**Background**

We supply transport equipment to hospitals. Porters there push meal, linen and waste carts through long corridors, up ramps and into lifts, day and night. Our customers ask for a battery-powered driverless robot that drives under a standing cart, lifts it off its castors and carries it to its destination. We expect to sell 150 a year.

**Goals**

- Carry 380 kg, with the load's centre of gravity up to 1,050 mm above the floor and 100 mm off the middle of the robot.
- Raise the cart at least 80 mm within 10 s.
- Travel at 2 m/s on the level, climb and hold on 7% ramps, cross 10 mm lift sills and turn on the spot.
- Work 20 hours a day; charging between jobs is allowed.
- Detect people on all sides and stop before touching them.
- Neither drop the cart nor roll away if power fails.
- Let staff push a dead robot clear without tools.

**Constraints**

- The carts leave a tunnel 650 mm wide and 370 mm high. Their undersides are flat.
- Length at most 1,400 mm, so that the robot stays under the cart. Mass at most 270 kg.
- It shares corridors with patients and visitors, and must meet ISO 3691-4 for driverless trucks.
- It is wiped daily with disinfectant. Spills from a cart must not reach the electrics.
- A worn wheel drive must come out on site without removing the battery or the lifting gear.
- Works cost at most €18,000 at the stated volume.

**Design reasoning**

**What the brief loads**

I aim for a 220 kg robot and calculate with 235 kg. That makes 615 kg loaded, or 6.03 kN. The cart alone is 3.73 kN, and 100 mm off centre it tips with 373 N m. A 7% ramp pulls with 615 × 9.81 × 0.07 = 422 N.

The tunnel sets the body. It is 602 mm wide over the bumpers, which leaves 24 mm a side, and 360 mm high over the deck's pads, 10 mm under the cart.

**1. Drive in the middle, one castor in each nose**

Two driven wheels stand on one line at mid-length, 430 mm apart, and steer by their speed difference. A twin-wheel castor stands 424 mm before and behind them. Steered drive wheels at both ends would need two more motors, which the cost limit does not favour. Castors at all four corners would resist tipping better, but two opposite corners must hold the safety scanners. I accept the smaller roll margin, but only with a guard: in bends the computer keeps the loaded robot below 0.15 m/s² sideways, which is 0.6 m/s at a radius of 2.5 m. The safety controller checks this through the wheel encoders and stops the robot if it goes faster, so that the light tyre stays down even across a 7% ramp. Neither the limit nor its check is in the model yet.

**2. Share the weight by levers, not springs**

Spring-loaded drive wheels have a fixed force. To press the loaded tyres down with 3.7 kN, the springs would have to push harder than the empty robot weighs (2.3 kN), and its castors would lift.

Instead, both drives and the rear castor form one bogie, pivoted 160 mm behind the axle. The front castor sits on two levers, whose rollers press on forks in the bogie's arms. With equal castor forces F, the tyres carry (0.99 × 244 + 264)/160 = 3.16 F. That is 61% of the weight, or 1,840 N a tyre when loaded.

- Both swing arms are keyed to one 35 mm shaft, so a tall cart cannot lean by moving one wheel.
- With the load off centre, the light tyre keeps 1,840 − 373/0.43 = 970 N.
- The foot of a ramp asks for 424 × 0.07/2 = 15 mm of wheel travel. The levers' 4 degrees each way give 20 mm.

**3. Put the reducer inside the wheel**

With the load central, each 200 mm wheel needs 21 N m for the ramp and about 6 for rolling. A direct hub motor would need eleven times the torque of the 85 mm motor that fits here. I use that motor, at 2.4 N m, with a 16:1 planetary reducer, and get about 35 N m after losses. The reducer is rated for 50.

The reducer sits in a hollow C45 stub axle. The aluminium hub runs on two 85 × 110 mm bearings round that axle, so the reducer carries torque only. The rubber tyre is moulded on the hub.

A spring-applied brake of 2 N m gives 32 N m at the wheel, against 21 to hold on the ramp, or 27 with the load to one side. I keep it that small because the light tyre already needs a friction of 320/970 = 0.33 to pass it on.

**4. Four screws, one motor, one belt**

A scissor with 600 mm arms folded to 100 mm would start with a thrust of about 25 kN for a 4.2 kN lift, and would fill the space the battery needs. Four motors would need synchronising, and cost more. So one 400 W gear motor turns four Tr 20 × 4 screws through a single 2,000 mm toothed belt.

- Cart and deck take 4,200 × 0.004/(2π × 0.4) = 6.7 N m; the gearhead gives 18.
- With the load to one side, a screw carries about 1.75 kN.
- The thread climbs at 4 degrees and locks itself, so a broken belt does not lower the cart.
- Four ground 20 mm C45 posts with ball bushes take the side loads. The balls need hardened posts, which the model doesn't call for yet. Collars on the posts stop the lift at the top.
- The 100 mm stroke, less the 10 mm gap, raises the cart 90 mm. At 12.5 mm/s it takes 8 s.

A bare 20 mm deck would weigh 80 kg. The 6 mm stainless deck weighs 24 and its tube-and-plate frame 17. The extra 39 kg would take the 235 kg that I calculate with past the mass limit.

**5. A body of flat plates**

At 150 a year and this cost limit, I avoid castings and large moulds. The frame is laser-cut S355, 4 to 8 mm thick for the main plates, and welded. Seats that need accuracy are machined or jig-drilled after welding, or take up the error with shims and floating nuts.

The hoods are thermoformed from 3 mm ABS, since an injection mould this wide would be spread over only 300 pieces a year. Forming asks for 1 degree of draft and 8 mm outer edges. The skirts are rolled steel sheet, with a short straight between bow and corner.

Each side wall has an arch 642 mm wide. Behind the door, a whole drive slides out sideways on its arm, past battery and lift.

**6. Lead spills past the electrics**

A bellows closes the gap under the deck. Round it the top frame is a gutter 10 mm deep, which drains through four notches beside the wheels. Guards over the tyres keep spray off the belt and the electrics.

**7. See all round, stop within the field**

Two 275-degree scanners on opposite corners look out through a slot under the skirt. From 2 m/s, braking at 1 m/s² takes 2 m. The 2.6 m field leaves 0.3 s for reaction. Nothing is left for the scanners' measuring error, worn brakes or the cart's overhang, so before release the field must grow by these; if that exceeds the scanners' 3 m, of which the robot's own nose takes 0.11 m, it takes a costlier model and, should that be taller, more room in the nose, as the present 80 mm ones fill the slot. Switching edges and two stop buttons back this up. The model doesn't have the longer field yet, and still shows the 80 mm scanners.

If power fails, the spring brakes give 640/615 = 1.04 m/s². Down a ramp only 0.35 remains, so the robot keeps to 1 m/s there.

A hold-to-run button at each end lifts the wheel brakes from a buffer battery. One person holds it while another pushes.

**8. Battery in the middle, electrics in the noses**

Two 51.2 V, 30 Ah modules stand between the screws, 42 mm apart, so that the deck's two sensors can sink between them. They hold 3.07 kWh, which is 20 hours at a mean of 150 W. A floor rail recharges them at 40 A.

Servo drives and the two main contactors sit in the rear nose, control in the front. The battery's main cables follow the right wall and most signals the left. The deck's leads hang in loops that take up the stroke, and the drive cables bow over the pivot shaft.

**Making**

- Laser-cut, and bent or rolled where needed: most of the frame, skirts, side covers, trays, deck.
- Thermoformed: hoods.
- Turned: axles, hubs, housings, posts, pins.
- Moulded: tyres and brake covers.
- Bought: motors, reducers, brakes, bearings, lead screws, belt, castors, battery, controls, sensors, switching edges, bellows.

**Assembly**

1. Weld and coat the frame; seal the gutter's seams.
2. Fit levers, castor arms and pivot shaft; slide in both drives.
3. Fit castors, scanners and floor units.
4. Lower the bench-built lift base onto its shims; fit the battery.
5. Fit trays, panels and cables.
6. Fit the lift frame, run it down, tighten nuts and bushes, then fit the stop collars.
7. Fit bumpers, skirts and hoods; then converter, charging diodes and buffer battery at the sides, and the side covers over them.
8. Fit bellows, deck and pads; test lift, brakes and every stop channel.

**Check against the brief**

- Payload: lift met, 7 kN available against 4.2. Stability to be tested: across a 7% slope I estimate only 260 N left on the light tyre. A 2.5 m bend at 1 m/s would take another 380 × 0.4 × 1.05/0.43 = 370 N there and lift it. At the limit of 0.15 m/s², cart and robot, whose own centre of gravity I put at 180 mm, take (380 × 1.05 + 235 × 0.18) × 0.15/0.43 = 154 N and leave 106. Lengthwise, with the load 100 mm forward, a 640 N stop leaves the trailing castor 160 N. Braking at 1 m/s² down a ramp takes 615 + 422 = 1,037 N and lifts it, so the drives must brake more gently there. Strength isn't shown: lift frame, pivot shaft, stub axles and tyres are still to be calculated.
- Raising: met, 90 mm in 8 s.
- 2 m/s on the level: to be tested at low battery voltage. It takes 191 rpm, which puts the motor 2% above its rated speed.
- 7% ramp: a load 100 mm to the side adds 373 × 0.07/0.43 × 0.1 = 6 N m to one wheel. Holding torque met, 27 of 32 N m. Climbing takes 33 of 35 and isn't shown, as the rolling share is a guess: that and the motor's heating must be settled before release. Grip to be tested on wet floors: with the load off centre, the light tyre needs a friction of up to 270/970 = 0.28 to climb.
- 10 mm sill: to be tested. I estimate 990 N needed and 1,040 N of grip with the load off centre, at a friction of 0.6. Below 0.57, as on a wet floor, it can't cross from standstill, so it needs larger castor wheels or a proven run-up.
- Turning on the spot: to be tested; swinging the loaded castors round may take peak torque on a grippy floor.
- 20 hours: to be tested against the 150 W mean.
- Detection, stopping and ISO 3691-4: not met until the scanner field is longer, and then to be tested. The deck closes to 6 mm above the covers, a finger trap, so it sinks only with clear scanner fields.
- Power failure: screws and brakes hold; to be tested under vibration.
- Dead robot: to be tested for the pushing force; it takes two people.
- Tunnel and length: met, 602 × 360 mm and 1,270 mm.
- Mass: 220 kg estimated; to be weighed.
- Wiping and spills: to be tested. Alcohol can craze the acrylic light guides, so I must ask the buyer which disinfectants are used.
- Drive exchange: to be tested. The drive fits through the side wall's arch, but its cables must first be unplugged in the noses.
- Cost: not costed; still to be priced against the €18,000, with costlier scanners if the field needs them. Flat-plate frame, thermoformed hoods and the single lift motor serve it.

design.py (build123d, millimetres) builds the pieces and their assembly, and ends with product, the parts list, where each made piece names the folder of its shop programs. Its other words: bodies: what moves as one, the first standing still; joins: how the copies of a body hold; joints: a tree, each at 0 in the pose drawn; stops: copies that meet at the end of a range; loops: pins that close a linkage; couples: gears, screws, belts and cables; rolls: how it runs on the floor; cables: drawn only; order: each copy with the way it comes from, and how far; show: about six seconds of the product at work; along: threaded on before the wire is fixed; slings: cloth or cord fast to two bodies; carries: the load of its use; yearly: how many are made in a year; spec: the ratings, loads, sizes and flows of such a product; drives: what moves each axis; tools: tool points with their payload. Part 1 of 5:

FILE: design.py
"""Drive-under hospital cart robot: two wheel drives and two guide castors on load-sharing rockers, and a deck on four lead screws.

The robot runs along y. Pieces of an end are drawn for the front (-y) and pieces of a side for the right (+x);
the others are the same pieces, turned by 180 degrees about z or moved across.
"""
import functools
import math

from build123d import *


# ---- Outline
HALF, NOSE = 283, 597  # the frame's line, on which the covers lie: half width and tip
BOW, BOW_ANGLE, CORNER = 1500, 8.4, 68  # the nose's bow, half its angle, and the corner radius
BOW_FLAT = (HALF - CORNER - (BOW - CORNER) * math.sin(math.radians(BOW_ANGLE))) / math.cos(math.radians(BOW_ANGLE))  # a short straight between bow and corner, for the rolls
SKIN = 1.5
SEAM_Y, HOOD_Y = 470, 444  # where skirt and hood end at the side
SKIRT_Z, LIGHT_Z, LIGHT_H, SPLIT_Z, SHELL_Z = 90, 214, 12, 237, 344
GAP = 1  # seam between two covers
EDGE_BREAK = 0.4  # on cut edges that a hand meets: milled on deck and base plate; the thin sheets are brushed by hand, and drawn square

# ---- Hood
HOOD_T, HOOD_DRAFT, HOOD_EDGE, HOOD_Z = 3, 1, 8, 216
SLOPE_Y, SLOPE = 460, 12  # where the top begins to fall, and its angle
RECESS_X, RECESS_Y, RECESS_DEEP, RECESS_SLOPE, RECESS_WALL = 166, 490, 8, 10, 30
RECESS_Z = SHELL_Z - (RECESS_Y - SLOPE_Y) * math.tan(math.radians(SLOPE)) - RECESS_DEEP
RECESS = Plane(origin=(0, -RECESS_Y - 4, RECESS_Z)).rotated((RECESS_SLOPE, 0, 0))  # the control panel's floor
DISPLAY, DISPLAY_AT = (68, 40, 2), RECESS.location * Pos(0, -52)
STOP_AT, WELL_Z, WELL_D, WELL_WALL = (100, -554), 305, 56, 30
HOOD_SCREW_Y, HOOD_SCREW_Z = 497, (258, 303)
HOOD_SEAL = (550, 10, 7)  # sponge tape under its edge, which the upstand presses to 5
PANEL_HOLE = 22.3  # IEC 60947-5-1 mounting hole for 22 mm devices

# ---- Skirt, flap and lights
VENT_D, VENT_X, VENT_Z, VENT_PITCH, VENT_ROW, VENT_COUNT = 5, 110, 145, 20, 16, (8, 5)
FLAP_W, FLAP_TOP, FLAP_NOTCH = 180, 198, (32, 22, 8)
FLAP_PLAY = 0.2  # for the paint between flap and frame
FLAP_RIM, FLAP_LAP = 11, 15  # the flap frame's width under the skirt and under the flap
MAGNET_D, MAGNETS = 10, [(VENT_X + x, 155) for x in (-83, 83)]  # 10 N each on the painted flap, which weighs 2 N; 12 N at its notch open it
FLAP_PIN, FLAP_PIN_HOLE, FLAP_PINS = (4, 6), 5.5, [(VENT_X + x, 103) for x in (-83, 83)]  # the flap hangs on them in its frame
SCANNER_NOTCH, SCANNER_NOTCH_ANGLE = (56, 37, 48), 41  # width at its foot and top, height
SKIRT_SCREWS = [(490, z) for z in (115, 185)]
LIGHT_X, LIGHT_SLANT = 160, 10  # where a corner light begins; the hood's rim runs up to it at 45 degrees
LIGHT_WALL, LIGHT_LUG, LIGHT_LUG_IN, LIGHT_LUG_END = 5, 11, 7, 8  # the opal wall; its two lugs, their screws' distance behind the frame's line and from its ends
LIGHT_BOARD_R, LIGHT_BOARD_W, LIGHT_BOARD_LEG = 46, 16, 40  # the board follows the corner: its middle radius, its width, and its straight ends
LIGHT_BOARD_SCREW, SPACER_H, BOARD_T = (66, -2), 4, 1.6  # along the board from its middle, and outward
SHELF_T, SHELF_W = 3, 18
SHELF_TAB, SHELF_GAP, SHELF_TAB_X, SHELF_TAB_Y = 16, 2, range(-200, 201, 100), -490  # it is welded to the skirt at these tabs only
COVER_FLANGE, DOOR_Z = 12, 96
DOOR_FLANGE = 28  # stiffens the door across the side wall's arch
COVER_SCREWS = [(y, z) for y in (-270, 0, 270) for z in (250, 308)]
DOOR_SCREWS = [(y, z) for y in (-420, 420) for z in (112, 225)] + [(0, 225)]

# ---- Bumper
BUMPER_NOSE, BUMPER_Y, BUMPER_Z, BUMPER_H, BUMPER_W = 617, 330, 20, 32, 18
TRAY_T, RAIL_T = 3, 3
TRAY_Z = BUMPER_Z + BUMPER_H - TRAY_T
BUMPER_SCREW_Z, BUMPER_SCREW_X, BUMPER_SCREW_Y = 35, (-160, 160), (370, 490)

# ---- Deck
DECK, DECK_R, DECK_Z, DECK_T, STROKE = (560, 900), 10, 350, 6, 100
PAD, PAD_R, PAD_X, PAD_PITCH, PAD_HOLE = (38, 270, 4), 8, 228, 275, 14
DECK_SCREWS = [(x, k * PAD_PITCH) for x in (-PAD_X, PAD_X) for k in (-1, 0, 1)]
DECK_SENSORS = [(-120, 0), (120, 0)]
SENSOR_L, SENSOR_SOCKET, SENSOR_PLUG = {"cart": 65, "tag": 80}, 14, (15, 18, 28)  # their lengths, with the M12 socket; the angled plug: across, its axis below the socket, its reach
BELLOWS, BELLOWS_FOLD, BELLOWS_FOLDS = (542, 880), 19, 6  # pulled flat it would be 170 high; the lift draws it to 122
CUFF_T, CUFF_OPENING = 2, (420, 790)  # the frame that holds the bellows under the deck
RAIL_TOP = DECK_Z - CUFF_T

# ---- Welded frame
BASE_Z, BASE_T, BASE_X, BASE_Y = 27, 6, 235, 336
BASE_TOP = BASE_Z + BASE_T
WHEEL_BAY, SKID_EAR = (143, 92), (278, 262)
SKIDS = [(x, y) for x in (-252, 252) for y in (-292, 292)]
BULKHEAD_Y, BULKHEAD_T, WALL_T = 325, 5, 4
BAY_Y, INSIDE = BULKHEAD_Y + BULKHEAD_T, HALF - WALL_T
CABLE_WINDOW = (0, 180, 190, 64)  # x, z, width, height
LANE_X, LANE_Z, GROMMET_D, LANE_D, CLIP_Y = 260, (255, 288), 25, 19, 200  # the cable lanes along both side walls
CLIP_REACH = INSIDE - LANE_X
LOOP_CLIPS = {"rail": (-30, 332), "wall": (-175, 272)}  # y and z of the clips between which a deck lead hangs
GROMMETS = [(m * LANE_X, z) for m in (-1, 1) for z in LANE_Z]
LIMIT_X, LIMIT_Z, LIMIT_GAP, LIMIT_L = -130, (216, 312), 2, 60  # the switches sense the front lift beam's edge; their lock nuts set the gap
WALL_Y, WALL_Z, WALL_FINGER_Z = 508, 100, 203
ARCH_W, ARCH_Z = 642, 217  # behind the side door: a wheel, or a whole drive with its arm and guard, slides out through it
WALL_WINDOWS = [(0, 279, 320, 34), (-385, 260, 70, 40), (385, 260, 70, 40)]
TOP_Z, TOP_T, TOP_OPENING, TOP_Y, EAR_W, EAR_Z = 322, 4, (502, 838), 460, 30, 246
# Round the bellows the top frame is a gutter, between the side walls and an upstand under each hood. It drains beside the wheels, clear of all electrics.
UPSTAND_Y, UPSTAND_T, UPSTAND_H, UPSTAND_R, UPSTAND_LEG = 450, 3, 10, 6, 30
DRAIN, DRAIN_Y = (7, 30), 80
UNIT_PLATE_X, UNIT_PLATE_T, UNIT_PLATE_Y, UNIT_PLATE_Z, UNIT_PLATE_LEG = 226, 4, -163, (101, 208), (-225, -190)  # behind each side door; the lever's pins go in on both sides of its leg
FLOOR_Z, FLOOR_T, FLOOR_Y = 135, 8, 548
FLOOR_TOP = FLOOR_Z + FLOOR_T
SLOT_T, SLOT_WALL = 3, [(225, -BAY_Y), (225, -518), (-120, -518), (-225, -413), (-225, -BAY_Y)]
SONAR_X, SONAR_Z, FLOOR_SENSOR = (-90, 165), 74, (198, -430)
FLOOR_HOLES, FLOOR_HOLE_D = [(200, -354), (-125, -354), (-252, -354)], 26  # cable ways
TRAY_HOLE, TRAY_HOLE_D = (208, -400), 12  # way for the bumper's lead
LEDGE, LEDGE_X, LEDGE_SCREW_X, LEDGE_SCREW_Y = (120, 25, 15), 160, (118, 202), 310  # all four are tapped in the welded frame, through one jig
LEDGE_SHIM = (110, 20, 1)  # picked from 0.2 to 2, so that the lift plate lies flat on the frame as welded
LUG_T, LUG_TOP, LUG_Y = 15, 112, {"pivot": 124, "lever": 138}  # where each kind begins; they run to the bulkhead and prop its ledge
ARM_SLOT = (160.5, 93, 25, 82)  # in the bulkheads, for levers and castor arms: x, z, width, height
GUARD_T, GUARD_X, GUARD_LIP = 1.5, (188, 244), (183, 178, 116)  # the wheel guard; its lip before the belt: x, lower edge, length
GUARD_Y, GUARD_Z = (64, 108, 132), (214, 170)  # where its roof, its legs and its feet end; its roof and its shoulders
GUARD_SCREWS = [(x, y) for x in (200, 224) for y in (-123, 123)]

# ---- Castors and scanners
CASTOR_Y, CASTOR_TRAIL, CASTOR_D, CASTOR_H, CASTOR_WELL = 424, 30, 100, 128, 180
CASTOR_PLATE, CASTOR_BOLTS = (100, 85, 5), (80, 60)  # the usual plate for M8
SCANNER_AT, SCANNER_D, SCANNER_H, SCANNER_BODY = (-222, -521), 108, 80, 52
SCANNER_SCREWS, SCANNER_GAP = [(-28, 14), (28, 14), (0, -16)], 1  # it is drawn against three hollow screws, which level its beam by 2 degrees each way
LEVELLER = (10, 10, 3)  # their fine thread, its length, and their head
SCANNER_PLUGS = {"safety": (-30, 50, -23), "data": (-16, 50, -23)}

# ---- Wheel drive: z runs outward from the middle of the tyre
TRACK, WHEEL_D, WHEEL_W, HUB_D = 430, 200, 50, 170
AXLE_Z = WHEEL_D / 2
FIT = 0.04  # comes off a pilot
RATIO = 16
ARM_T, ARM_Z, ARM_RING, ARM_BORE = 15, -45, 66, 94
ARM_X = TRACK / 2 + ARM_Z + ARM_T / 2
FLANGE_D, FLANGE_PCD, REDUCER_D, REDUCER_FLANGE, REDUCER_PCD, OUTPUT_PCD = 128, 114, 64, 86, 76, 33
MOTOR_D, STATOR_D, ROTOR_BORE, STACK, SHIELD_PCD, BRAKE_PCD, CAP_PCD = 102, 85, 51, 23, 93.5, 62, 126
STUB_Z, STACK_Z, SHIELD_Z, BRAKE_Z, ENCODER_Z, COVER_Z = -55, -109, -131, -141, -173, -195
GLAND_Z, LEAD_Z, LEAD_HOLE, COVER_D, COVER_T = -119, -182, 14, 83, 2.5  # a lead's plug passes its hole; a split bush then grips the lead
COVER_FLANGE_T, COVER_ROOT = 3, COVER_T / 2  # the brake cover's flange, and the radius where it meets the wall
WHEEL_BEARING, ROTOR_BEARING, SCREW_BEARING = (85, 110, 13), (15, 32, 9), (15, 35, 11)  # 6817, 6002 and 7202
WHEEL_BEARING_Z, ROTOR_BEARING_Z = (-17, 1), (-79, -137)
SEAT_END, SPACER_W = WHEEL_BEARING_Z[1] + WHEEL_BEARING[2], WHEEL_BEARING_Z[1] - WHEEL_BEARING_Z[0] - WHEEL_BEARING[2]
ROTOR_KEY, ROTOR_KEY_Z = (4, 4, 12), (-57, -150)  # DIN 6885
WAVE_H = 1  # the wave spring behind the rotor's rear bearing, as fitted
SHIM_D, SHIM_T = 50, 0.5  # picked from 0.2 to 0.8, so that the hub cap meets hub and reducer at once
OUTPUT_Z, DOWEL = WHEEL_W / 2 - SHIM_T, (5, 16)  # ISO 8734
DOWEL_ANGLE, DOWEL_SLOT = 30, (7, DOWEL[0] + 0.1)  # the reducer's pilot alone centres the hub cap; its dowels drive it in two radial slots, so long and so wide
# Profiles of the turned pieces: (diameter, z), once round the half section
STUB_AXLE = [(REDUCER_D, STUB_Z), (FLANGE_D, STUB_Z), (FLANGE_D, ARM_Z), (ARM_BORE - FIT, ARM_Z), (ARM_BORE - FIT, -30), (90, -30), (90, -17), (85, -17), (85, SEAT_END), (81.5, SEAT_END), (81.5, SEAT_END + 3.15), (85, SEAT_END + 3.15), (85, 23.5), (REDUCER_D, 23.5)]
MOTOR_HOUSING = [(STATOR_D, SHIELD_Z), (MOTOR_D, SHIELD_Z), (MOTOR_D, -63), (FLANGE_D, -63), (FLANGE_D, STUB_Z), (REDUCER_FLANGE, STUB_Z), (REDUCER_FLANGE, -67), (27, -67), (27, -70), (32, -70), (32, -79), (81.5, -79), (81.5, STACK_Z + STACK), (STATOR_D, STACK_Z + STACK)]
END_SHIELD = [(27, BRAKE_Z), (MOTOR_D, BRAKE_Z), (MOTOR_D, SHIELD_Z), (STATOR_D - FIT, SHIELD_Z), (STATOR_D - FIT, -128), (32, -128), (32, ROTOR_BEARING_Z[1] - WAVE_H), (27, ROTOR_BEARING_Z[1] - WAVE_H)]
ROTOR_SHAFT = [(0, -184), (8, -184), (8, -160), (11, -160), (11, -139), (15, -139), (15, -128), (20, -128), (20, STACK_Z), (ROTOR_BORE - FIT, STACK_Z), (ROTOR_BORE - FIT, STACK_Z + STACK), (54, STACK_Z + STACK), (54, -83), (20, -83), (20, -79), (15, -79), (15, -66), (11, -66), (11, -48), (0, -48)]
WHEEL_HUB = [(105, -WHEEL_W / 2), (HUB_D, -WHEEL_W / 2), (HUB_D, WHEEL_W / 2), (110, WHEEL_W / 2), (110, -17), (105, -17)]
HUB_SPACER = [(103, 0), (109.8, 0), (109.8, SPACER_W), (103, SPACER_W)]
AXLE_SPACER = [(85.2, 0), (91, 0), (91, SPACER_W), (85.2, SPACER_W)]
CAP_SPIGOT = WHEEL_BEARING[1] - 2 * FIT  # looser in the hub than on the reducer's pilot, so that the two don't fight
HUB_CAP = [(20, 25), (104, 25), (104, SEAT_END), (CAP_SPIGOT, SEAT_END), (CAP_SPIGOT, 25), (142, 25), (142, 31), (20, 31)]
SKID = [(19, -17), (38, -17), (48, -10), (48, 0), (6.6, 0), (6.6, -6), (19, -6)]

# ---- Rockers
# Both swing arms are keyed to one shaft and carry the rear castor behind it: the bogie. Two levers carry the front castor and bear on the arms' tails.
# So the tyres take 61% of the weight wherever the load stands (1840 N each at 615 kg), and each castor about a fifth.
# With the rated load 100 off centre and 1050 high, all wheels stay down:
#   sideways the tyres hold 790 N m and the load takes 370; the light tyre keeps 970 N, 560 in a bend of 0.4 m/s2 and 260 across a slope of 7%;
#   in the hardest stop, on the spring brakes (640 N), the leading castor takes 2320 N of its 2940 and the trailing one keeps 160.
PIVOT, LEVER_PIVOT, ROLLER_AT, STOP_PIN_AT = (160, 75), (-255, 60), (-84, 80), (-160, 84)  # y and z
SWING = 4  # of the levers, each way: the tyres move 20 against the castors, and the foot of a 7% ramp takes 15
SHAFT_D, SHAFT_END_D, SHAFT_KEY, SHAFT_PLAY = 35, 30, (8, 7, 45), 0.5  # key to DIN 6885; play at each lug, for the welded frame
BUSH_D, BUSH_L, BUSH_FLANGE, BUSH_FLANGE_T = 39, 16, 47, 2  # ISO 3547
LEVER_BUSH, LEVER_WASHER_T = (23, 16.5, 30, 1.5), 3  # ISO 3547: outside, length, flange and its thickness; washer to ISO 7089
BOSS_D, BOSS_L, PIN_D, SLEEVE_D, SLEEVE_L, SLEEVE_BORE = 50, 56, 20, 30, 21, 19
SHOULDER_X, SHAFT_X, KEY_FLOOR, KEYWAY = ARM_X - BOSS_L / 2, ARM_X + BOSS_L / 2 - 0.5, 11, 18.3
LUG_FACE = SHOULDER_X - SHAFT_PLAY - BUSH_FLANGE_T
LEVER_T, CASTOR_ARM_T = 16, 20
LEVER_X = LUG_FACE + LEVER_WASHER_T + SHAFT_PLAY + LEVER_BUSH[3] + LEVER_T / 2
CASTOR_ARM_X = ARM_X - (ARM_T + CASTOR_ARM_T) / 2
ROLLER_D, ROLLER_W, ROLLER_STUD, ROLLER_WASHER_T = 30, 14, (12, 25), 2.5  # cam follower KRE 30; washer to ISO 7089
ROLLER_COLLAR, ROLLER_THROW = (15, 11), 0.5  # its eccentric collar is turned until both rollers bear on their forks, and then locked
ROLLER_SEAT = (ROLLER_AT[0] - ROLLER_THROW, ROLLER_AT[1])
FORK_PLAY, FORK_END, FORK_MOUTH, FORK_R, JAW = 0.6, 19, 20, 12, 14  # the swing arm's fork, milled and left bare; its ends lie so far from the roller's axis
HEEL_Y, HEEL_Z = (243, 318), (46, 120)  # where swing arm and castor arm overlap
HEEL_SCREWS, HEEL_DOWELS, HEEL_DOWEL = [(260, 62), (303, 104)], [(260, 104), (303, 66)], (12, 32)  # ISO 8734
HEEL_SLOT = (14, 12.1)  # in the swing arm, for the first dowel; it points at the second, so that both go in at once
HEEL_SLOT_ANGLE = math.degrees(math.atan2(HEEL_DOWELS[1][1] - HEEL_DOWELS[0][1], HEEL_DOWELS[1][0] - HEEL_DOWELS[0][0]))
BRIDGE_T, BRIDGE, BRIDGE_SEAT, BRIDGE_PLAY = 12, (340, 64), (110, 85), (8, 18)  # it moves in a window of the nose floor
BRIDGE_SCREW_Y = (-20, 20)
# The nose of lever and castor arm, from the bulkhead round the bridge's seat, as (distance from the middle, z)
ARM_NOSE = [(324, 61), (CASTOR_Y + BRIDGE[1] / 2, 100), (CASTOR_Y + BRIDGE[1] / 2, CASTOR_H), (CASTOR_Y - BRIDGE[1] / 2, CASTOR_H), (386, HEEL_Z[1])]
PIVOT_BOSS = [(SHAFT_END_D, -BOSS_L / 2), (BOSS_D, -BOSS_L / 2), (BOSS_D, BOSS_L / 2), (SHAFT_END_D, BOSS_L / 2)]
PIVOT_SHAFT = [(0, -SHAFT_X), (SHAFT_END_D - FIT, -SHAFT_X), (SHAFT_END_D - FIT, -SHOULDER_X), (SHAFT_D - FIT, -SHOULDER_X), (SHAFT_D - FIT, SHOULDER_X), (SHAFT_END_D - FIT, SHOULDER_X), (SHAFT_END_D - FIT, SHAFT_X), (0, SHAFT_X)]
PIN_SPIGOT, PIN_L = 16, SLEEVE_L + SHAFT_PLAY  # a screw draws the pin's shoulder against the lug
LEVER_PIN = [(0, 0.5 - LUG_T), (PIN_SPIGOT - FIT, 0.5 - LUG_T), (PIN_SPIGOT - FIT, 0), (PIN_D - FIT, 0), (PIN_D - FIT, PIN_L), (27, PIN_L), (27, PIN_L + 4), (0, PIN_L + 4)]

# ---- Lift
LIFT_Z, LIFT_T, LIFT_X, LIFT_Y, LIFT_WAIST = 166, 8, 218, 320, (146, 215)
LIFT_TOP, LEDGE_TOP = LIFT_Z + LIFT_T, LIFT_Z - LEDGE_SHIM[2]
SCREW_X, POST_X, BEAM_Y, LEAD = 135, 188, 260, 4  # Tr 20 x 4 to ISO 2904 climbs at 4 degrees and locks itself: the load stays up without the belt
SCREWS = [(SCREW_X, -BEAM_Y), (SCREW_X, BEAM_Y), (-SCREW_X, BEAM_Y), (-SCREW_X, -BEAM_Y)]
POSTS = [(x, y) for x in (-POST_X, POST_X) for y in (-BEAM_Y, BEAM_Y)]
PINION, GEARHEAD_BOLTS, GEARHEAD_PILOT = (0, -280), 60, 40
IDLERS, IDLER_D, IDLER_SLOT = [(-58, -234.5), (58, -234.5)], 40, 10  # for the stock belt of 2000
IDLER_NUT = (10, 15, 12)  # T-slot nut to DIN 508: tongue, head and height; the belt is tensioned from above
BELT_PITCH, BELT_W, BELT_Z, BELT_BACK, BELT_LAND, PULLEY_TEETH = 5, 15, 187, 1.2, 0.57, 40  # HTD 5M
PULLEY_R = PULLEY_TEETH * BELT_PITCH / (2 * math.pi)
PULLEY_Z, THREAD_Z, SCREW_TOP = 168, 198, 346
LIFT_KEY, LIFT_KEY_Z = (5, 5, 16), 183  # DIN 6885
HOUSING_PCD, HOUSING_PILOT, NUT_PCD, NUT_D, GUIDE_PCD, GUIDE_D, POST_SPIGOT = 56, 44, 47, 32, 43, 32, 16  # flanged bronze nut, bush LMF20
# Nuts and bushes float in the beams: only their screws hold them, in holes that are drilled after welding through one jig for both beams.
# They find their places with the lift run down, and are then screwed tight.
SEAT_D = 34
NUT_SPACER_H = 5  # brings the lock nut out of the housing, into reach of a hook spanner
NUT_SPACER = [(15.2, 0), (21, 0), (21, NUT_SPACER_H), (15.2, NUT_SPACER_H)]
SCREW_FOOT = -65  # below the lead screw's shoulder
HOUSING_RECESS, PILOT_RELIEF = 2, 0.3  # the housing seats on its flange only: its pilot ends short of the floor of the plate's recess
PILOT_H = HOUSING_RECESS - PILOT_RELIEF
SCREW_HOUSING = [(30, -24), (46, -24), (46, -8), (69, -8), (69, 0), (HOUSING_PILOT - FIT, 0), (HOUSING_PILOT - FIT, PILOT_H), (35, PILOT_H), (35, -20), (30, -20)]
BEAM_Z, BEAM_T, BEAM_W, BEAM_WINDOW = 212, 8, 90, (150, 70)  # a key reaches the idlers through the window
POST_FOOT = 12
LIMIT_REACH = BAY_Y - BEAM_Y - BEAM_W / 2 - LIMIT_GAP
POST_L = BEAM_Z + BEAM_T + 8 + STROKE - LIFT_TOP
GUIDE_POST = [(0, -7.5), (POST_SPIGOT - FIT, -7.5), (POST_SPIGOT - FIT, 0), (30, 0), (30, POST_FOOT), (PIN_D, POST_FOOT), (PIN_D, POST_L), (0, POST_L)]
STOP_COLLAR = [(9, 0), (30, 0), (30, 6), (9, 6)]
LIFT_RAIL, RAIL_WALL, RAIL_R = (40, 820, 40), 5, 7.5  # square tube to EN 10210
BEAM_X = PAD_X + LIFT_RAIL[0] / 2
CHEEK_T, CHEEK_Y = 4, 39

# ---- Battery and electrics
BATTERY, BATTERY_Y, BATTERY_TRAY_T = (268, 182, 154), 112, 2  # two modules, 42 apart: the deck's sensors sink between them
BATTERY_Z = LIFT_TOP + BATTERY_TRAY_T
CLAMP_X, CLAMP = 139, (296, 36, 6)
CLAMP_TOP, CLAMP_ROD = BATTERY_Z + BATTERY[2] + CLAMP[2], 180
BATTERY_PLUGS = {"plus": (1, 13, LANE_Z[0]), "minus": (1, 43, LANE_Z[0]), "charge": (1, 13, 205), "data": (1, -42, LANE_Z[1]),
                 "plus link": (-1, 24, 208), "minus link": (-1, 24, 226), "data link": (-1, 24, 244)}  # right or left side, y from the module's middle, and z; those not used are capped
MOUNT_H, EQUIPMENT_T, EQUIPMENT, EQUIPMENT_Y = 15, 5, (510, 120), 438
EQUIPMENT_TOP = FLOOR_TOP + MOUNT_H + EQUIPMENT_T
MOUNTS = [(x, y - EQUIPMENT_Y) for x in (-243, 243) for y in (-40, 48)]
BOARD, BOARD_AT, BOARD_HOLES = (110, 90), (172, -EQUIPMENT_Y), [(x, y) for x in (-50, 50) for y in (-40, 40)]
PANEL_Y, PANEL_X, PANEL_T, PANEL_TOP, PANEL_FOOT, PANEL_Z = -556, (-152, 204), 3, 209, -520, 180
PANEL_SCREWS = [(x, -531) for x in (-86, 12, 192)]
DEVICE_X = {name: 44 + 33 * k for k, name in enumerate(("switch", "release", "socket", "port", "reset"))}
SPEAKER_X, FAN_X, FAN_BOLTS = -122, -50, 32
FAN_SLOT, FAN_SLOTS = 5, [(-12, 22), (-4, 34), (4, 34), (12, 22)]  # the grille behind the fan: width; place and height
COLLECTOR_AT, COLLECTOR, COLLECTOR_WINDOW = (74, 100), (80, 60, 30), (70, 46)  # its floor rail, 15 high, passes between the castors and the right wheel
SHOE, SHOE_X = (24, 34, 11), 18
COLLECTOR_PLUG = (32, 20, COLLECTOR[2])
ISOLATOR, ISOLATOR_STUDS = (32, 34, 36), (-10, 10)
STRAP_AT = (-120, -150)
# Cased units: width, depth, height, and their sockets (x, y on top; or x, y, z on a face toward -y or +y), with the plug's diameter
UNITS = {
    "drive": (48, 84, 96, {"motor": (0, -42, 22, 16), "feedback": (0, -42, 46, 12), "release": (-14, -42, 72, 8), "dc": (0, -24, 14), "in": (0, 8, 10), "out": (0, 26, 10)}),
    "bus": (32, 84, 30, {"minus": (0, -35, 12), "drive 1": (0, -21, 12), "drive 2": (0, -7, 12), "drive 3": (0, 7, 12), "plus": (0, 21, 12), "live": (0, 35, 8), "logic": (-6, -42, 15, 10)}),
    "contactor": (44, 60, 52, {"a": (0, 18, 12), "b": (0, -18, 12), "coil": (14, 0, 8), "tap": (-14, 22, 8)}),
    "fuse": (28, 64, 26, {"in": (0, -20, 12), "out": (0, 20, 12)}),
    "safety": (84, 84, 60, {"coil 1": (-28, 28, 8), "coil 2": (-28, 10, 8), "scan front": (-28, -20, 10), "scan rear": (0, 28, 10), "drives": (0, 10, 10), "rear": (0, -8, 12),
                            "feed": (28, 28, 10), "net": (28, 9, 10), "power": (28, -10, 10), "front": (28, -28, 12),
                            "deck down": (14, 36, 8), "deck up": (-14, 36, 8),
                            "cart": (8, 42, 50, 8), "left encoder": (-20, 42, 15, 10), "right encoder": (-4, 42, 27, 10), "boards": (20, -42, 35, 8), "radio": (0, -42, 15, 8)}),
    "computer": (160, 84, 50, {"power": (-50, -28, 10), "net": (50, -24, 10), "tilt": (-30, 24, 8), "tag": (40, 24, 8), "battery": (60, 24, 8), "drives": (15, 24, 10), "boards": (-60, -42, 35, 8)}),
    "radio": (48, 84, 60, {"computer": (-10, -24, 10), "safety": (-10, 9, 10), "front": (12, -24, 10), "rear": (0, 28, 10), "scan rear": (12, 5, 10), "scan front": (0, 42, 40, 10), "power": (-10, -42, 15, 8)}),
    "converter": (80, 100, 34, {"in": (18, -50, 17, 10), "out": (0, -50, 17, 10), "release": (-18, -50, 17, 8)}),
    "diodes": (50, 70, 36, {"front": (14, 35, 11, 12), "rear": (14, 35, 27, 12), "out": (-3, 35, 27, 12), "pilot": (-3, 35, 11, 8)}),
    "release": (52, 124, 44, {"front button": (-5, 62, 12, 8), "front stop": (-5, 62, 24, 8), "feed": (-5, 62, 36, 8),
                              "rear button": (7, 62, 12, 8), "left": (7, 62, 24, 8), "rear stop": (19, 62, 12, 8), "right": (19, 62, 24, 8)}),
    "tilt": (36, 36, 14, {"lead": (0, 0, 8)}),
}
# Plugs of the interface board, about its middle, and their poles
BOARD_PLUGS = {"trunk": (-48, 0, 12), "left light": (-36, -37, 2), "fan": (-26, -37, 2), "speaker": (-16, -37, 2), "key": (-6, -37, 2), "stop": (6.5, -37, 4), "reset": (21.5, -37, 5), "display": (35.5, -37, 4), "right light": (48, -20, 2),
               "pilot": (-38, 37, 3), "coil": (-15, 37, 2), "left sonar": (-3, 37, 3), "right sonar": (10, 37, 3), "floor": (23, 37, 3), "edge": (35, 37, 2)}
SMALL_PLUGS = ("speaker", "display")  # these work on 5 V and are JST PH, which no 24 V lead fits; the others are JST XH, and stop and reset differ in their poles
PLUG_L = 12
POWER_TRAY = [("drive", -80), ("drive", -28), ("drive", 24), ("bus", 69), ("contactor", 112), ("contactor", 161), ("fuse", 204)]  # by x in the product
CONTROL_TRAY = [("safety", -186), ("computer", -54), ("radio", 62)]
ON_BASE = [("contactor", 70, 278), ("tilt", -90, -110)]  # x and y
BEHIND_DOORS = [("converter", -1, -250, 154, 180), ("diodes", 1, -258, 182, 0), ("release", 1, -240, 127, 0)]  # what has a fuse or ages: right or left side, y, z and turn

# ---- Metric screws; all go in with medium thread locker, those through plastic parts with a locking patch
PITCH = {3: 0.5, 4: 0.7, 5: 0.8, 6: 1, 8: 1.25, 12: 1.75}
CLEAR = {3: 3.4, 4: 4.5, 5: 5.5, 6: 6.6, 8: 9, 12: 13.5}
HEADS = {"ISO4762": {3: (5.5, 3), 4: (7, 4), 5: (8.5, 5), 6: (10, 6), 8: (13, 8), 12: (18, 12)},
         "ISO7380": {3: (5.7, 1.65), 4: (7.6, 2.2), 5: (9.5, 2.75), 6: (10.5, 3.3), 8: (14, 4.4)},
         "ISO10642": {5: (11.2, 3.1), 8: (17.92, 4.96)}}
ENDS = [Rot(0, 0, 0), Rot(0, 0, 180)]  # front and rear, or right and left
LOW = (Align.CENTER, Align.CENTER, Align.MIN)
HIGH = (Align.CENTER, Align.CENTER, Align.MAX)


# ---- Helpers
def circle_of(pcd, count, first=0):
    return [(pcd / 2 * math.cos(math.radians(first + 360 * k / count)), pcd / 2 * math.sin(math.radians(first + 360 * k / count))) for k in range(count)]


def grid(x, y, about=(0, 0)):
    return [(about[0] + i * x / 2, about[1] + j * y / 2) for i in (-1, 1) for j in (-1, 1)]


def round_each(centres, pattern):
    return [(x + u, y + v) for x, y in centres for u, v in pattern]


def facing(point, way):
    """The place at point whose z axis runs along way."""
    return Plane(origin=point, z_dir=way).location


def corner_centre(nose=NOSE):
    a = math.radians(BOW_ANGLE)
    return Vector(HALF - CORNER, BOW - nose - (BOW - CORNER) * math.cos(a) + BOW_FLAT * math.sin(a))


def plan(out, back, nose=NOSE):
    """The front end seen from above, from y = -back to the tip, and out beyond the frame's line."""
    a = math.radians(BOW_ANGLE)
    normal, centre = Vector(math.sin(a), -math.cos(a)), corner_centre(nose)
    bow_end, corner_start = Vector(0, BOW - nose) + normal * (BOW + out), centre + normal * (CORNER + out)
    with BuildSketch() as outline:
        with BuildLine():
            ThreePointArc((-bow_end.X, bow_end.Y), (0, -nose - out), bow_end)
            for m in (1, -1):
                Line((m * bow_end.X, bow_end.Y), (m * corner_start.X, corner_start.Y))
                RadiusArc((m * corner_start.X, corner_start.Y), (m * (HALF + out), centre.Y), -m * (CORNER + out))
                Line((m * (HALF + out), centre.Y), (m * (HALF + out), -back))
            Line((-HALF - out, -back), (HALF + out, -back))
        make_face()
    return outline.sketch


def on_bow(along, z, out=0, nose=NOSE):
    """The plane that touches the bow at this distance from its middle; its normal points outward and its y up."""
    a = along / BOW
    return Plane(origin=((BOW + out) * math.sin(a), BOW - nose - (BOW + out) * math.cos(a), z), x_dir=(math.cos(a), math.sin(a), 0), z_dir=(math.sin(a), -math.cos(a), 0))


def vents(middle):
    """A field of staggered holes, as planes on the bow."""
    across, rows = VENT_COUNT
    return [on_bow(middle + VENT_PITCH * (i - across / 2 + 0.25 + j % 2 / 2), VENT_Z + VENT_ROW * (j - rows // 2)) for j in range(rows) for i in range(across)]


def light_place(hand):
    """The centre of a corner's radius, with -y through the corner's middle."""
    centre = corner_centre()
    return Location((hand * centre.X, centre.Y, 0), (0, 0, hand * (90 + BOW_ANGLE) / 2))


def on_light_board(along, out=0):
    """The place on a light board so far along its middle line and outward of it; its -y looks at the light guide."""
    half = (90 - BOW_ANGLE) / 2
    turn = max(-half, min(half, math.degrees(along / LIGHT_BOARD_R)))
    return Rot(0, 0, turn) * Pos(along - LIGHT_BOARD_R * math.radians(turn), -LIGHT_BOARD_R - out)


def on_unit_plate(side, y, z, turn):
    return Plane(origin=(side * UNIT_PLATE_X, y, z), x_dir=(0, 0, -side), z_dir=(side, 0, 0)).location * Rot(0, 0, turn)


def strip(points, thickness, radius):
    """The section of a bent sheet whose middle line runs through the points."""
    points = [Vector(p) for p in points]
    ways = [(b - a).normalized() for a, b in zip(points, points[1:])]
    lefts = [Vector(-w.Y, w.X) for w in (ways[0], *ways, ways[-1])]
    mitres = [(a + b) * (thickness / 2 / (1 + a.dot(b))) for a, b in zip(lefts, lefts[1:])]
    with BuildSketch() as section:
        with BuildLine():
            Polyline(*[p - m for p, m in zip(points, mitres)], *[p + m for p, m in zip(points[::-1], mitres[::-1])], close=True)
        make_face()
        for point, mitre, a, b in zip(points[1:], mitres[1:], ways, ways[1:]):
            inward = mitre * math.copysign(1, a.cross(b).Z)
            fillet(section.vertices().sort_by_distance(point + inward)[0], radius)
            fillet(section.vertices().sort_by_distance(point - inward)[0], radius + thickness)
    return section.sketch


def broken(profile, size=0.5):
    """A turned profile as (radius, z), with a lead-in chamfer on each square outside corner; circlip grooves and screw holes stay sharp."""
    points, out = [Vector(d / 2, z) for d, z in profile], []
    for k, here in enumerate(points):
        before, after = here - points[k - 1], points[(k + 1) % len(points)] - here
        near = [points[(k + i) % len(points)] for i in (-2, 2)]
        groove = any(0 < here.X - p.X < 2 and 0 < abs(here.Y - p.Y) < 3.2 and q.X == p.X for p, q in zip(near, (points[k - 1], points[(k + 1) % len(points)])))
        screw_hole = here.X == min(p.X for p in points) < 6
        if size and not screw_hole and before.cross(after).Z > 0 and abs(before.dot(after)) < 1e-6 and min(before.length, after.length) > 2 * size and not groove:
            out += [here - before.normalized() * size, here + after.normalized() * size]
        else:
            out.append(here)
    return [(round(p.X, 4), round(p.Y, 4)) for p in out]


def half_section(profile, size=0.5):
    with BuildSketch(Plane.XZ) as section:
        Polygon(*broken(profile, size), align=None)
    return section.sketch


def ring(bore, outside, low, high):
    return [(bore, low), (outside, low), (outside, high), (bore, high)]


def blind_tap(size, depth):
    """Blind tapped holes at the current locations, drilled three pitches deeper than the thread."""
    Cylinder(size / 2, depth, align=HIGH, mode=Mode.SUBTRACT)
    Cylinder((size - PITCH[size]) / 2, depth + 3 * PITCH[size], align=HIGH, mode=Mode.SUBTRACT)


def rims(plate, *sides):
    """The outline, and then the windows, of a flat plate's underside (0) or top (-1); round holes are left out."""
    faces = [plate.faces().sort_by(Axis.Z)[side] for side in sides]
    return ShapeList(wire for face in faces for wire in (face.outer_wire(), *face.inner_wires()) if len(wire.edges()) > 1)


def unit_holes(kind):
    width, depth = UNITS[kind][:2]
    return grid(width - 16, depth + 14) if width > 60 else [(m * (width / 2 - 7), -m * (depth / 2 + 7)) for m in (1, -1)]


def tray_holes(units, turn):
    """The tapped holes for the units of a tray, about the tray's middle; turn is -1 for the rear tray."""
    return [p for kind, x in units for p in round_each([(turn * x, 0)], unit_holes(kind))]


BASE_UNIT_HOLES = [p for kind, x, y in ON_BASE for p in round_each([(x, y)], unit_holes(kind))]
DOOR_UNIT_HOLES = [on_unit_plate(*place) * Pos(*p) for kind, *place in BEHIND_DOORS for p in unit_holes(kind)]
COLLECTOR_HOLES = grid(COLLECTOR[0] + 16, COLLECTOR[1] - 12, COLLECTOR_AT)
GUARD_HOLES = [(s * x, s * y) for s in (1, -1) for x, y in GUARD_SCREWS]
DOWEL_HOLES, COVER_HOLES = circle_of(OUTPUT_PCD, 2, DOWEL_ANGLE), circle_of(SHIELD_PCD, 2, 90)
CASTOR_HOLES, BRIDGE_HOLES = grid(*CASTOR_BOLTS), [(s * LEVER_X, y) for s in (1, -1) for y in BRIDGE_SCREW_Y]
LEDGE_HOLES = [(i * x, j * LEDGE_SCREW_Y) for i in (-1, 1) for j in (-1, 1) for x in LEDGE_SCREW_X]
LEDGE_PAIR = [(x - LEDGE_X, 0) for x in LEDGE_SCREW_X]
HOUSING_HOLES = round_each(SCREWS, circle_of(HOUSING_PCD, 4, 45))
CLAMP_HOLES = grid(2 * CLAMP_X, 2 * BATTERY_Y)
BEAM_NUTS, BEAM_GUIDES = [(-SCREW_X, 0), (SCREW_X, 0)], [(-POST_X, 0), (POST_X, 0)]
GUIDE_LUGS = [on_bow(LIGHT_X + LIGHT_LUG_END, 0, -LIGHT_LUG_IN), Plane(origin=(HALF - LIGHT_LUG_IN, -SEAM_Y - LIGHT_LUG_END), x_dir=(0, 1, 0), z_dir=(1, 0, 0))]
GUIDE_SCREWS = [(hand * lug.origin.X, lug.origin.Y) for hand in (1, -1) for lug in GUIDE_LUGS]
LIGHT_BOARD_SCREWS = [tuple(on_light_board(m * LIGHT_BOARD_SCREW[0], LIGHT_BOARD_SCREW[1]).position)[:2] for m in (-1, 1)]
SHELF_HOLES = GUIDE_SCREWS + [tuple((light_place(hand) * Pos(*p)).position)[:2] for hand in (1, -1) for p in LIGHT_BOARD_SCREWS]
UPSTAND = [(m * (INSIDE - UPSTAND_T / 2), y - UPSTAND_Y) for m, y in ((-1, UPSTAND_LEG), (-1, 0), (1, 0), (1, UPSTAND_LEG))]
HOOD_LEAN = math.tan(math.radians(HOOD_DRAFT))
HOOD_HOLES = [((m * (HALF - (z - HOOD_Z) * HOOD_LEAN), -HOOD_SCREW_Y, z), (m, 0, HOOD_LEAN)) for m in (1, -1) for z in HOOD_SCREW_Z]  # on the hood's inner face, and the way out
WALL_HOLES = COVER_SCREWS + DOOR_SCREWS + [(m * y, z) for m in (-1, 1) for y, z in SKIRT_SCREWS]
BUMPER_HOLES = [on_bow(x, BUMPER_SCREW_Z, 0, BUMPER_NOSE).location for x in BUMPER_SCREW_X] + [facing((m * HALF, -y, BUMPER_SCREW_Z), (m, 0, 0)) for m in (1, -1) for y in BUMPER_SCREW_Y]
PANEL_UNIT_HOLES = grid(FAN_BOLTS, FAN_BOLTS, (FAN_X, PANEL_Z)) + grid(FAN_BOLTS, FAN_BOLTS, (SPEAKER_X, PANEL_Z))


# ---- Welded frame
def make_base_plate(chamfered=True):
    with BuildPart() as plate:
        with BuildSketch() as outline:
            Rectangle(2 * BASE_X, 2 * BASE_Y)
            with Locations((0, (SKID_EAR[1] + BASE_Y) / 2), (0, -(SKID_EAR[1] + BASE_Y) / 2)):
                Rectangle(2 * SKID_EAR[0], BASE_Y - SKID_EAR[1])
            with Locations((BASE_X, 0), (-BASE_X, 0)):
                Rectangle(2 * (BASE_X - WHEEL_BAY[0]), 2 * WHEEL_BAY[1], mode=Mode.SUBTRACT)
            fillet(outline.vertices(), 8)
            with Locations(COLLECTOR_AT):
                RectangleRounded(*COLLECTOR_WINDOW, 5, mode=Mode.SUBTRACT)
            with Locations(*SKIDS):
                Circle(6 / 2, mode=Mode.SUBTRACT)
            with Locations(*BASE_UNIT_HOLES, *COLLECTOR_HOLES):
                Circle(4 / 2, mode=Mode.SUBTRACT)
            with Locations(STRAP_AT, *GUARD_HOLES):
                Circle(5 / 2, mode=Mode.SUBTRACT)
        extrude(amount=BASE_T)
        if chamfered:
            chamfer(rims(plate.part, 0, -1).edges(), EDGE_BREAK)
    return plate.part


def make_bulkhead():
    with BuildPart() as plate:
        with BuildSketch(Plane.XZ):
            with Locations((0, BASE_TOP)):
                Rectangle(2 * BASE_X, TOP_Z - BASE_TOP, align=(Align.CENTER, Align.MIN))
            with Locations((0, WALL_Z)):
                Rectangle(2 * INSIDE, TOP_Z - WALL_Z, align=(Align.CENTER, Align.MIN))
            with Locations((-PAD_X, TOP_Z), (PAD_X, TOP_Z)):  # the lift rails sink in here
                RectangleRounded(LIFT_RAIL[0] + 6, 2 * (TOP_Z - RAIL_TOP + LIFT_RAIL[2] + 2), 4, mode=Mode.SUBTRACT)
            with Locations(CABLE_WINDOW[:2], (0, 272)):
                RectangleRounded(*CABLE_WINDOW[2:], 15, mode=Mode.SUBTRACT)
            with Locations(*[(m * ARM_SLOT[0], ARM_SLOT[1]) for m in (-1, 1)]):
                RectangleRounded(*ARM_SLOT[2:], 3, mode=Mode.SUBTRACT)
            with Locations(*GROMMETS):
                Circle(GROMMET_D / 2, mode=Mode.SUBTRACT)
            with Locations(*[(LIMIT_X, z) for z in LIMIT_Z]):
                Circle(12 / 2, mode=Mode.SUBTRACT)
        extrude(amount=BULKHEAD_T)
    return plate.part


def make_side_wall():
    with BuildPart() as wall:
        with BuildSketch(Plane.YZ) as outline:
            with Locations((0, WALL_Z)):
                Rectangle(2 * (HOOD_Y - 2), TOP_Z + TOP_T + UPSTAND_H - WALL_Z, align=(Align.CENTER, Align.MIN))
                Rectangle(2 * WALL_Y, WALL_FINGER_Z - WALL_Z, align=(Align.CENTER, Align.MIN))
            fillet(outline.vertices(), 4)
            with Locations((0, WALL_Z)):
                RectangleRounded(ARCH_W, 2 * (ARCH_Z - WALL_Z), 30, mode=Mode.SUBTRACT)
            fillet(outline.vertices().group_by(Axis.Y)[0].filter_by_position(Axis.X, -BULKHEAD_Y, BULKHEAD_Y), 4)
            for y, z, length, height in WALL_WINDOWS:
                with Locations((y, z)):
                    RectangleRounded(length, height, 12, mode=Mode.SUBTRACT)
            with Locations(*WALL_HOLES):
                Circle(4 / 2, mode=Mode.SUBTRACT)
        extrude(amount=WALL_T)
    return wall.part


def make_top_frame():
    """Carries the bellows, and the hoods on its four ears."""
    middle = lambda z: HALF - (z - HOOD_Z) * HOOD_LEAN - TOP_T / 2
    level = TOP_Z + TOP_T / 2
    with BuildPart() as frame:
        with BuildSketch(Plane.XY.offset(TOP_Z)):
            Rectangle(2 * INSIDE, 2 * TOP_Y)
            with GridLocations(2 * (INSIDE - 32), 2 * HOOD_SCREW_Y + EAR_W - 70, 2, 2):
                Rectangle(36, 70)
            RectangleRounded(*TOP_OPENING, 3, mode=Mode.SUBTRACT)
            with GridLocations(2 * INSIDE, 2 * DRAIN_Y, 2, 2):
                RectangleRounded(2 * DRAIN[0], DRAIN[1], 3, mode=Mode.SUBTRACT)
        extrude(amount=TOP_T)
        for m in (1, -1):
            for y in (-HOOD_SCREW_Y, HOOD_SCREW_Y):
                with BuildSketch(Plane.XZ.offset(y)):
                    add(strip([(m * (INSIDE - 20), level), (m * middle(level), level), (m * middle(EAR_Z), EAR_Z)], TOP_T, 8))
                extrude(amount=EAR_W / 2, both=True)
        with Locations(*[end * facing(*hole) for end in ENDS for hole in HOOD_HOLES]):
            Hole(4 / 2, TOP_T + 1)
    return frame.part


def make_upstand():
    """Closes the gutter at one end; its legs lap the side walls."""
    with BuildPart() as upstand:
        extrude(strip(UPSTAND, UPSTAND_T, UPSTAND_R), UPSTAND_H, dir=(0, 0, 1))
    return upstand.part


def make_unit_plate():
    """Carries the units behind a side door, and has the holes for both sides."""
    (low, high), (near, far) = UNIT_PLATE_Z, UNIT_PLATE_LEG
    with BuildPart() as plate:
        with BuildSketch(Plane.YZ) as outline:
            Polygon((-BULKHEAD_Y, low), (near, low), (near, BASE_TOP), (far, BASE_TOP), (far, low), (UNIT_PLATE_Y, low), (UNIT_PLATE_Y, high), (-BULKHEAD_Y, high), align=None)
            fillet(outline.vertices().filter_by_position(Axis.X, near, UNIT_PLATE_Y).filter_by_position(Axis.Y, low, high), 4)
            with Locations(*[(hole.position.Y, hole.position.Z) for hole in DOOR_UNIT_HOLES]):
                Circle(4 / 2, mode=Mode.SUBTRACT)
        extrude(amount=UNIT_PLATE_T / 2, both=True)
    return plate.part


def bridge_outline(play=(0, 0)):
    with BuildSketch() as outline:
        for width, depth in (BRIDGE, BRIDGE_SEAT):
            Rectangle(width + play[0], depth + play[1])
        fillet(outline.vertices(), 5)
    return outline.sketch


def make_nose_floor():
    window = bridge_outline(BRIDGE_PLAY)
    with BuildPart() as floor:
        with BuildSketch():
            add(plan(-WALL_T, BAY_Y))
            with Locations((0, -FLOOR_Y)):
                Rectangle(2 * HALF, 100, align=(Align.CENTER, Align.MAX), mode=Mode.SUBTRACT)
            with Locations(*FLOOR_HOLES):
                Circle(FLOOR_HOLE_D / 2, mode=Mode.SUBTRACT)
            with Locations(*round_each([SCANNER_AT], SCANNER_SCREWS)):
                Circle(LEVELLER[0] / 2, mode=Mode.SUBTRACT)
            with Locations((0, -CASTOR_Y)):
                add(window, mode=Mode.SUBTRACT)
            with Locations(*MOUNTS, *PANEL_SCREWS):
                Circle(4 / 2, mode=Mode.SUBTRACT)
        extrude(amount=FLOOR_T)
    return floor.part


def make_slot_wall():
    with BuildPart() as wall:
        extrude(strip(SLOT_WALL, SLOT_T, 6), FLOOR_Z - TRAY_Z - TRAY_T, dir=(0, 0, 1))
        with Locations(*[facing((x, SLOT_WALL[1][1], SONAR_Z - TRAY_Z - TRAY_T), (0, -1, 0)) for x in SONAR_X]):
            Hole(18 / 2, SLOT_T)
    return wall.part


def make_bumper_tray():
    with BuildPart() as tray:
        with BuildSketch():
            add(plan(0, BUMPER_Y, BUMPER_NOSE))
            with Locations((0, -CASTOR_Y)):
                Circle(CASTOR_WELL / 2, mode=Mode.SUBTRACT)
            with Locations(FLOOR_SENSOR):
                Circle(18 / 2, mode=Mode.SUBTRACT)
            with Locations(TRAY_HOLE):
                Circle(TRAY_HOLE_D / 2, mode=Mode.SUBTRACT)
        extrude(amount=TRAY_T)
    return tray.part


def make_bumper_rail():
    with BuildPart() as rail:
        with BuildSketch(Plane.XY.offset(BUMPER_Z)):
            add(plan(0, BASE_Y + 2, BUMPER_NOSE))
            add(plan(-RAIL_T, BASE_Y, BUMPER_NOSE), mode=Mode.SUBTRACT)
        extrude(amount=TRAY_Z - BUMPER_Z)
        with Locations(*BUMPER_HOLES):
            Hole(CLEAR[4] / 2, RAIL_T + 1)
    return rail.part


def make_ledge_bar():
    """About the middle of its two holes; the bulkhead is toward -y."""
    with BuildPart() as bar:
        with Locations((0, LEDGE_SCREW_Y - BULKHEAD_Y)):
            Box(*LEDGE, align=(Align.CENTER, Align.MIN, Align.MAX))
        with Locations(*LEDGE_PAIR):
            Hole(8 / 2)
    return bar.part


def make_ledge_shim():
    with BuildPart() as shim:
        with BuildSketch():
            RectangleRounded(*LEDGE_SHIM[:2], 2)
            with Locations(*LEDGE_PAIR):
                Circle(CLEAR[8] / 2, mode=Mode.SUBTRACT)
        extrude(amount=LEDGE_SHIM[2])
    return shim.part

def lug(way, start, holes):
    """Stands on the base plate and against the bulkhead toward way (1 or -1); holes: ((y, z), diameter)."""
    ledge_y, ledge_z = BULKHEAD_Y - LEDGE[1], LEDGE_TOP - LEDGE[2]
    corners = [(start, BASE_TOP), (BULKHEAD_Y, BASE_TOP), (BULKHEAD_Y, ledge_z), (ledge_y, ledge_z), (ledge_y - 20, LUG_TOP), (start, LUG_TOP)]
    with BuildPart() as plate:
        with BuildSketch(Plane.YZ) as outline:
            Polygon(*[(way * y, z) for y, z in corners[::way]], align=None)
            fillet(outline.vertices().filter_by_position(Axis.Y, LUG_TOP, LUG_TOP), 15)
            for centre, d in holes:
                with Locations(centre):
                    Circle(d / 2, mode=Mode.SUBTRACT)
        extrude(amount=LUG_T / 2, both=True)
    return plate.part


def make_pivot_lug():
    return lug(1, LUG_Y["pivot"], [(PIVOT, BUSH_D)])


def make_lever_lug():
    return lug(-1, LUG_Y["lever"], [(LEVER_PIVOT, PIN_SPIGOT), (STOP_PIN_AT, PIN_SPIGOT)])


def make_wheel_guard():
    """Keeps what the tyre throws off the belt, the screws and the electrics."""
    (roof_y, leg_y, foot_y), (roof, shoulder), (lip_x, lip_z, lip_l) = GUARD_Y, GUARD_Z, GUARD_LIP
    half = [(roof_y, roof), (leg_y, shoulder), (leg_y, BASE_TOP + GUARD_T / 2), (foot_y, BASE_TOP + GUARD_T / 2)]
    with BuildPart() as guard:
        with BuildSketch(Plane.YZ.offset(GUARD_X[0])):
            add(strip([(-y, z) for y, z in half[::-1]] + half, GUARD_T, 2))
        extrude(amount=GUARD_X[1] - GUARD_X[0], dir=(1, 0, 0))
        with BuildSketch(Plane.XZ):
            add(strip([(GUARD_X[0], roof), (lip_x, roof), (lip_x, lip_z)], GUARD_T, 2))
        extrude(amount=lip_l / 2, both=True)
        with Locations(*[(*p, BASE_TOP) for p in GUARD_SCREWS]):
            Hole(CLEAR[5] / 2, 5)
    return guard.part


def make_skid():
    with BuildPart() as skid:
        revolve(half_section(SKID), Axis.Z)
    return skid.part


# ---- Rockers
def from_axle(y, z):
    return y, z - AXLE_Z


def make_swing_arm(fork_stock=0, slotted=True):
    """About the wheel's axis: x along the robot, y up. fork_stock: what the laser leaves for the mill; its blank is not yet slotted."""
    (tail_y, tail_z), reach = ROLLER_AT, ROLLER_D / 2 + JAW
    corners = [(tail_y - FORK_MOUTH, tail_z - reach), (-30, 44), (PIVOT[0], PIVOT[1] - 36), *[(HEEL_Y[1], z) for z in HEEL_Z], (PIVOT[0], HEEL_Z[1]), (30, 156), (-50, 130), (tail_y - FORK_MOUTH, tail_z + reach)]
    with BuildPart() as arm:
        with BuildSketch() as outline:
            Polygon(*[from_axle(*p) for p in corners], align=None)
            fillet(outline.vertices(), 4)
            Circle(ARM_RING)
            with Locations(from_axle(tail_y + FORK_END - fork_stock, tail_z)):  # the fork that takes the lever's roller
                RectangleRounded(60, ROLLER_D + FORK_PLAY - 2 * fork_stock, FORK_R - fork_stock, align=(Align.MAX, Align.CENTER), mode=Mode.SUBTRACT)
            Circle(ARM_BORE / 2, mode=Mode.SUBTRACT)
            with PolarLocations(FLANGE_PCD / 2, 6, 30):
                Circle(6 / 2, mode=Mode.SUBTRACT)
            for places, d in (([PIVOT], BOSS_D + 0.3), (HEEL_SCREWS, CLEAR[12]), (HEEL_DOWELS[1:], HEEL_DOWEL[0])):
                with Locations(*[from_axle(*p) for p in places]):
                    Circle(d / 2, mode=Mode.SUBTRACT)
            if slotted:
                with Locations(from_axle(*HEEL_DOWELS[0])):
                    SlotOverall(*HEEL_SLOT, rotation=HEEL_SLOT_ANGLE, mode=Mode.SUBTRACT)
        extrude(amount=ARM_T)
    return arm.part


def make_castor_arm():
    """Goes on from the swing arm's heel, through the rear bulkhead."""
    (near, far), (low, high) = HEEL_Y, HEEL_Z
    with BuildPart() as arm:
        with BuildSketch(Plane.YZ) as outline:
            Polygon((near, low), (far - 8, low), *ARM_NOSE, (near, high), align=None)
            fillet(outline.vertices(), 3)
            with Locations(*HEEL_SCREWS):
                Circle(12 / 2, mode=Mode.SUBTRACT)
            with Locations(*HEEL_DOWELS):
                Circle(HEEL_DOWEL[0] / 2, mode=Mode.SUBTRACT)
        extrude(amount=CASTOR_ARM_T / 2, both=True)
        with Locations(*[(0, CASTOR_Y + y, CASTOR_H) for y in BRIDGE_SCREW_Y]):
            blind_tap(8, 16)
    return arm.part


def make_lever():
    (pivot_y, pivot_z), (stop_y, stop_z), (tail_y, tail_z) = LEVER_PIVOT, STOP_PIN_AT, ROLLER_AT
    to_stop, end = Vector(STOP_PIN_AT) - Vector(LEVER_PIVOT), 16
    with BuildPart() as lever:
        with BuildSketch(Plane.YZ) as outline:
            Polygon((pivot_y - 18, pivot_z - 22), (pivot_y + 18, pivot_z - 22), (stop_y + 25, stop_z - 34), (tail_y + end, tail_z - end + 4), (tail_y + end, tail_z + end - 4), (stop_y + 25, HEEL_Z[1]), *[(-y, z) for y, z in ARM_NOSE[::-1]], align=None)
            fillet(outline.vertices().group_by(Axis.X)[-1], 12)
            fillet(outline.vertices().filter_by_position(Axis.X, -NOSE, stop_y + 25), 3)
            with Locations(STOP_PIN_AT):  # its ends meet the stop sleeve
                SlotOverall(SLEEVE_D + 2 * to_stop.length * math.sin(math.radians(SWING)), SLEEVE_D + 4, rotation=90 + to_stop.get_angle(Vector(1, 0)), mode=Mode.SUBTRACT)
            for centre, d in ((LEVER_PIVOT, LEVER_BUSH[0]), (ROLLER_SEAT, ROLLER_COLLAR[0])):
                with Locations(centre):
                    Circle(d / 2, mode=Mode.SUBTRACT)
        extrude(amount=LEVER_T / 2, both=True)
        with Locations(*[(0, y - CASTOR_Y, CASTOR_H) for y in BRIDGE_SCREW_Y]):
            blind_tap(8, 16)
    return lever.part


def make_castor_bridge():
    with BuildPart() as bridge:
        extrude(bridge_outline(), BRIDGE_T)
        with Locations(*CASTOR_HOLES):
            Hole(8 / 2)
        with Locations(*[(*p, BRIDGE_T) for p in BRIDGE_HOLES]):
            CounterSinkHole(CLEAR[8] / 2, HEADS["ISO10642"][8][0] / 2, counter_sink_angle=90)
    return bridge.part


def make_pivot_boss():
    with BuildPart() as boss:
        revolve(half_section(PIVOT_BOSS), Axis.Z)
        Box(KEYWAY, SHAFT_KEY[0], BOSS_L, align=(Align.MIN, Align.CENTER, Align.CENTER), mode=Mode.SUBTRACT)
    return boss.part
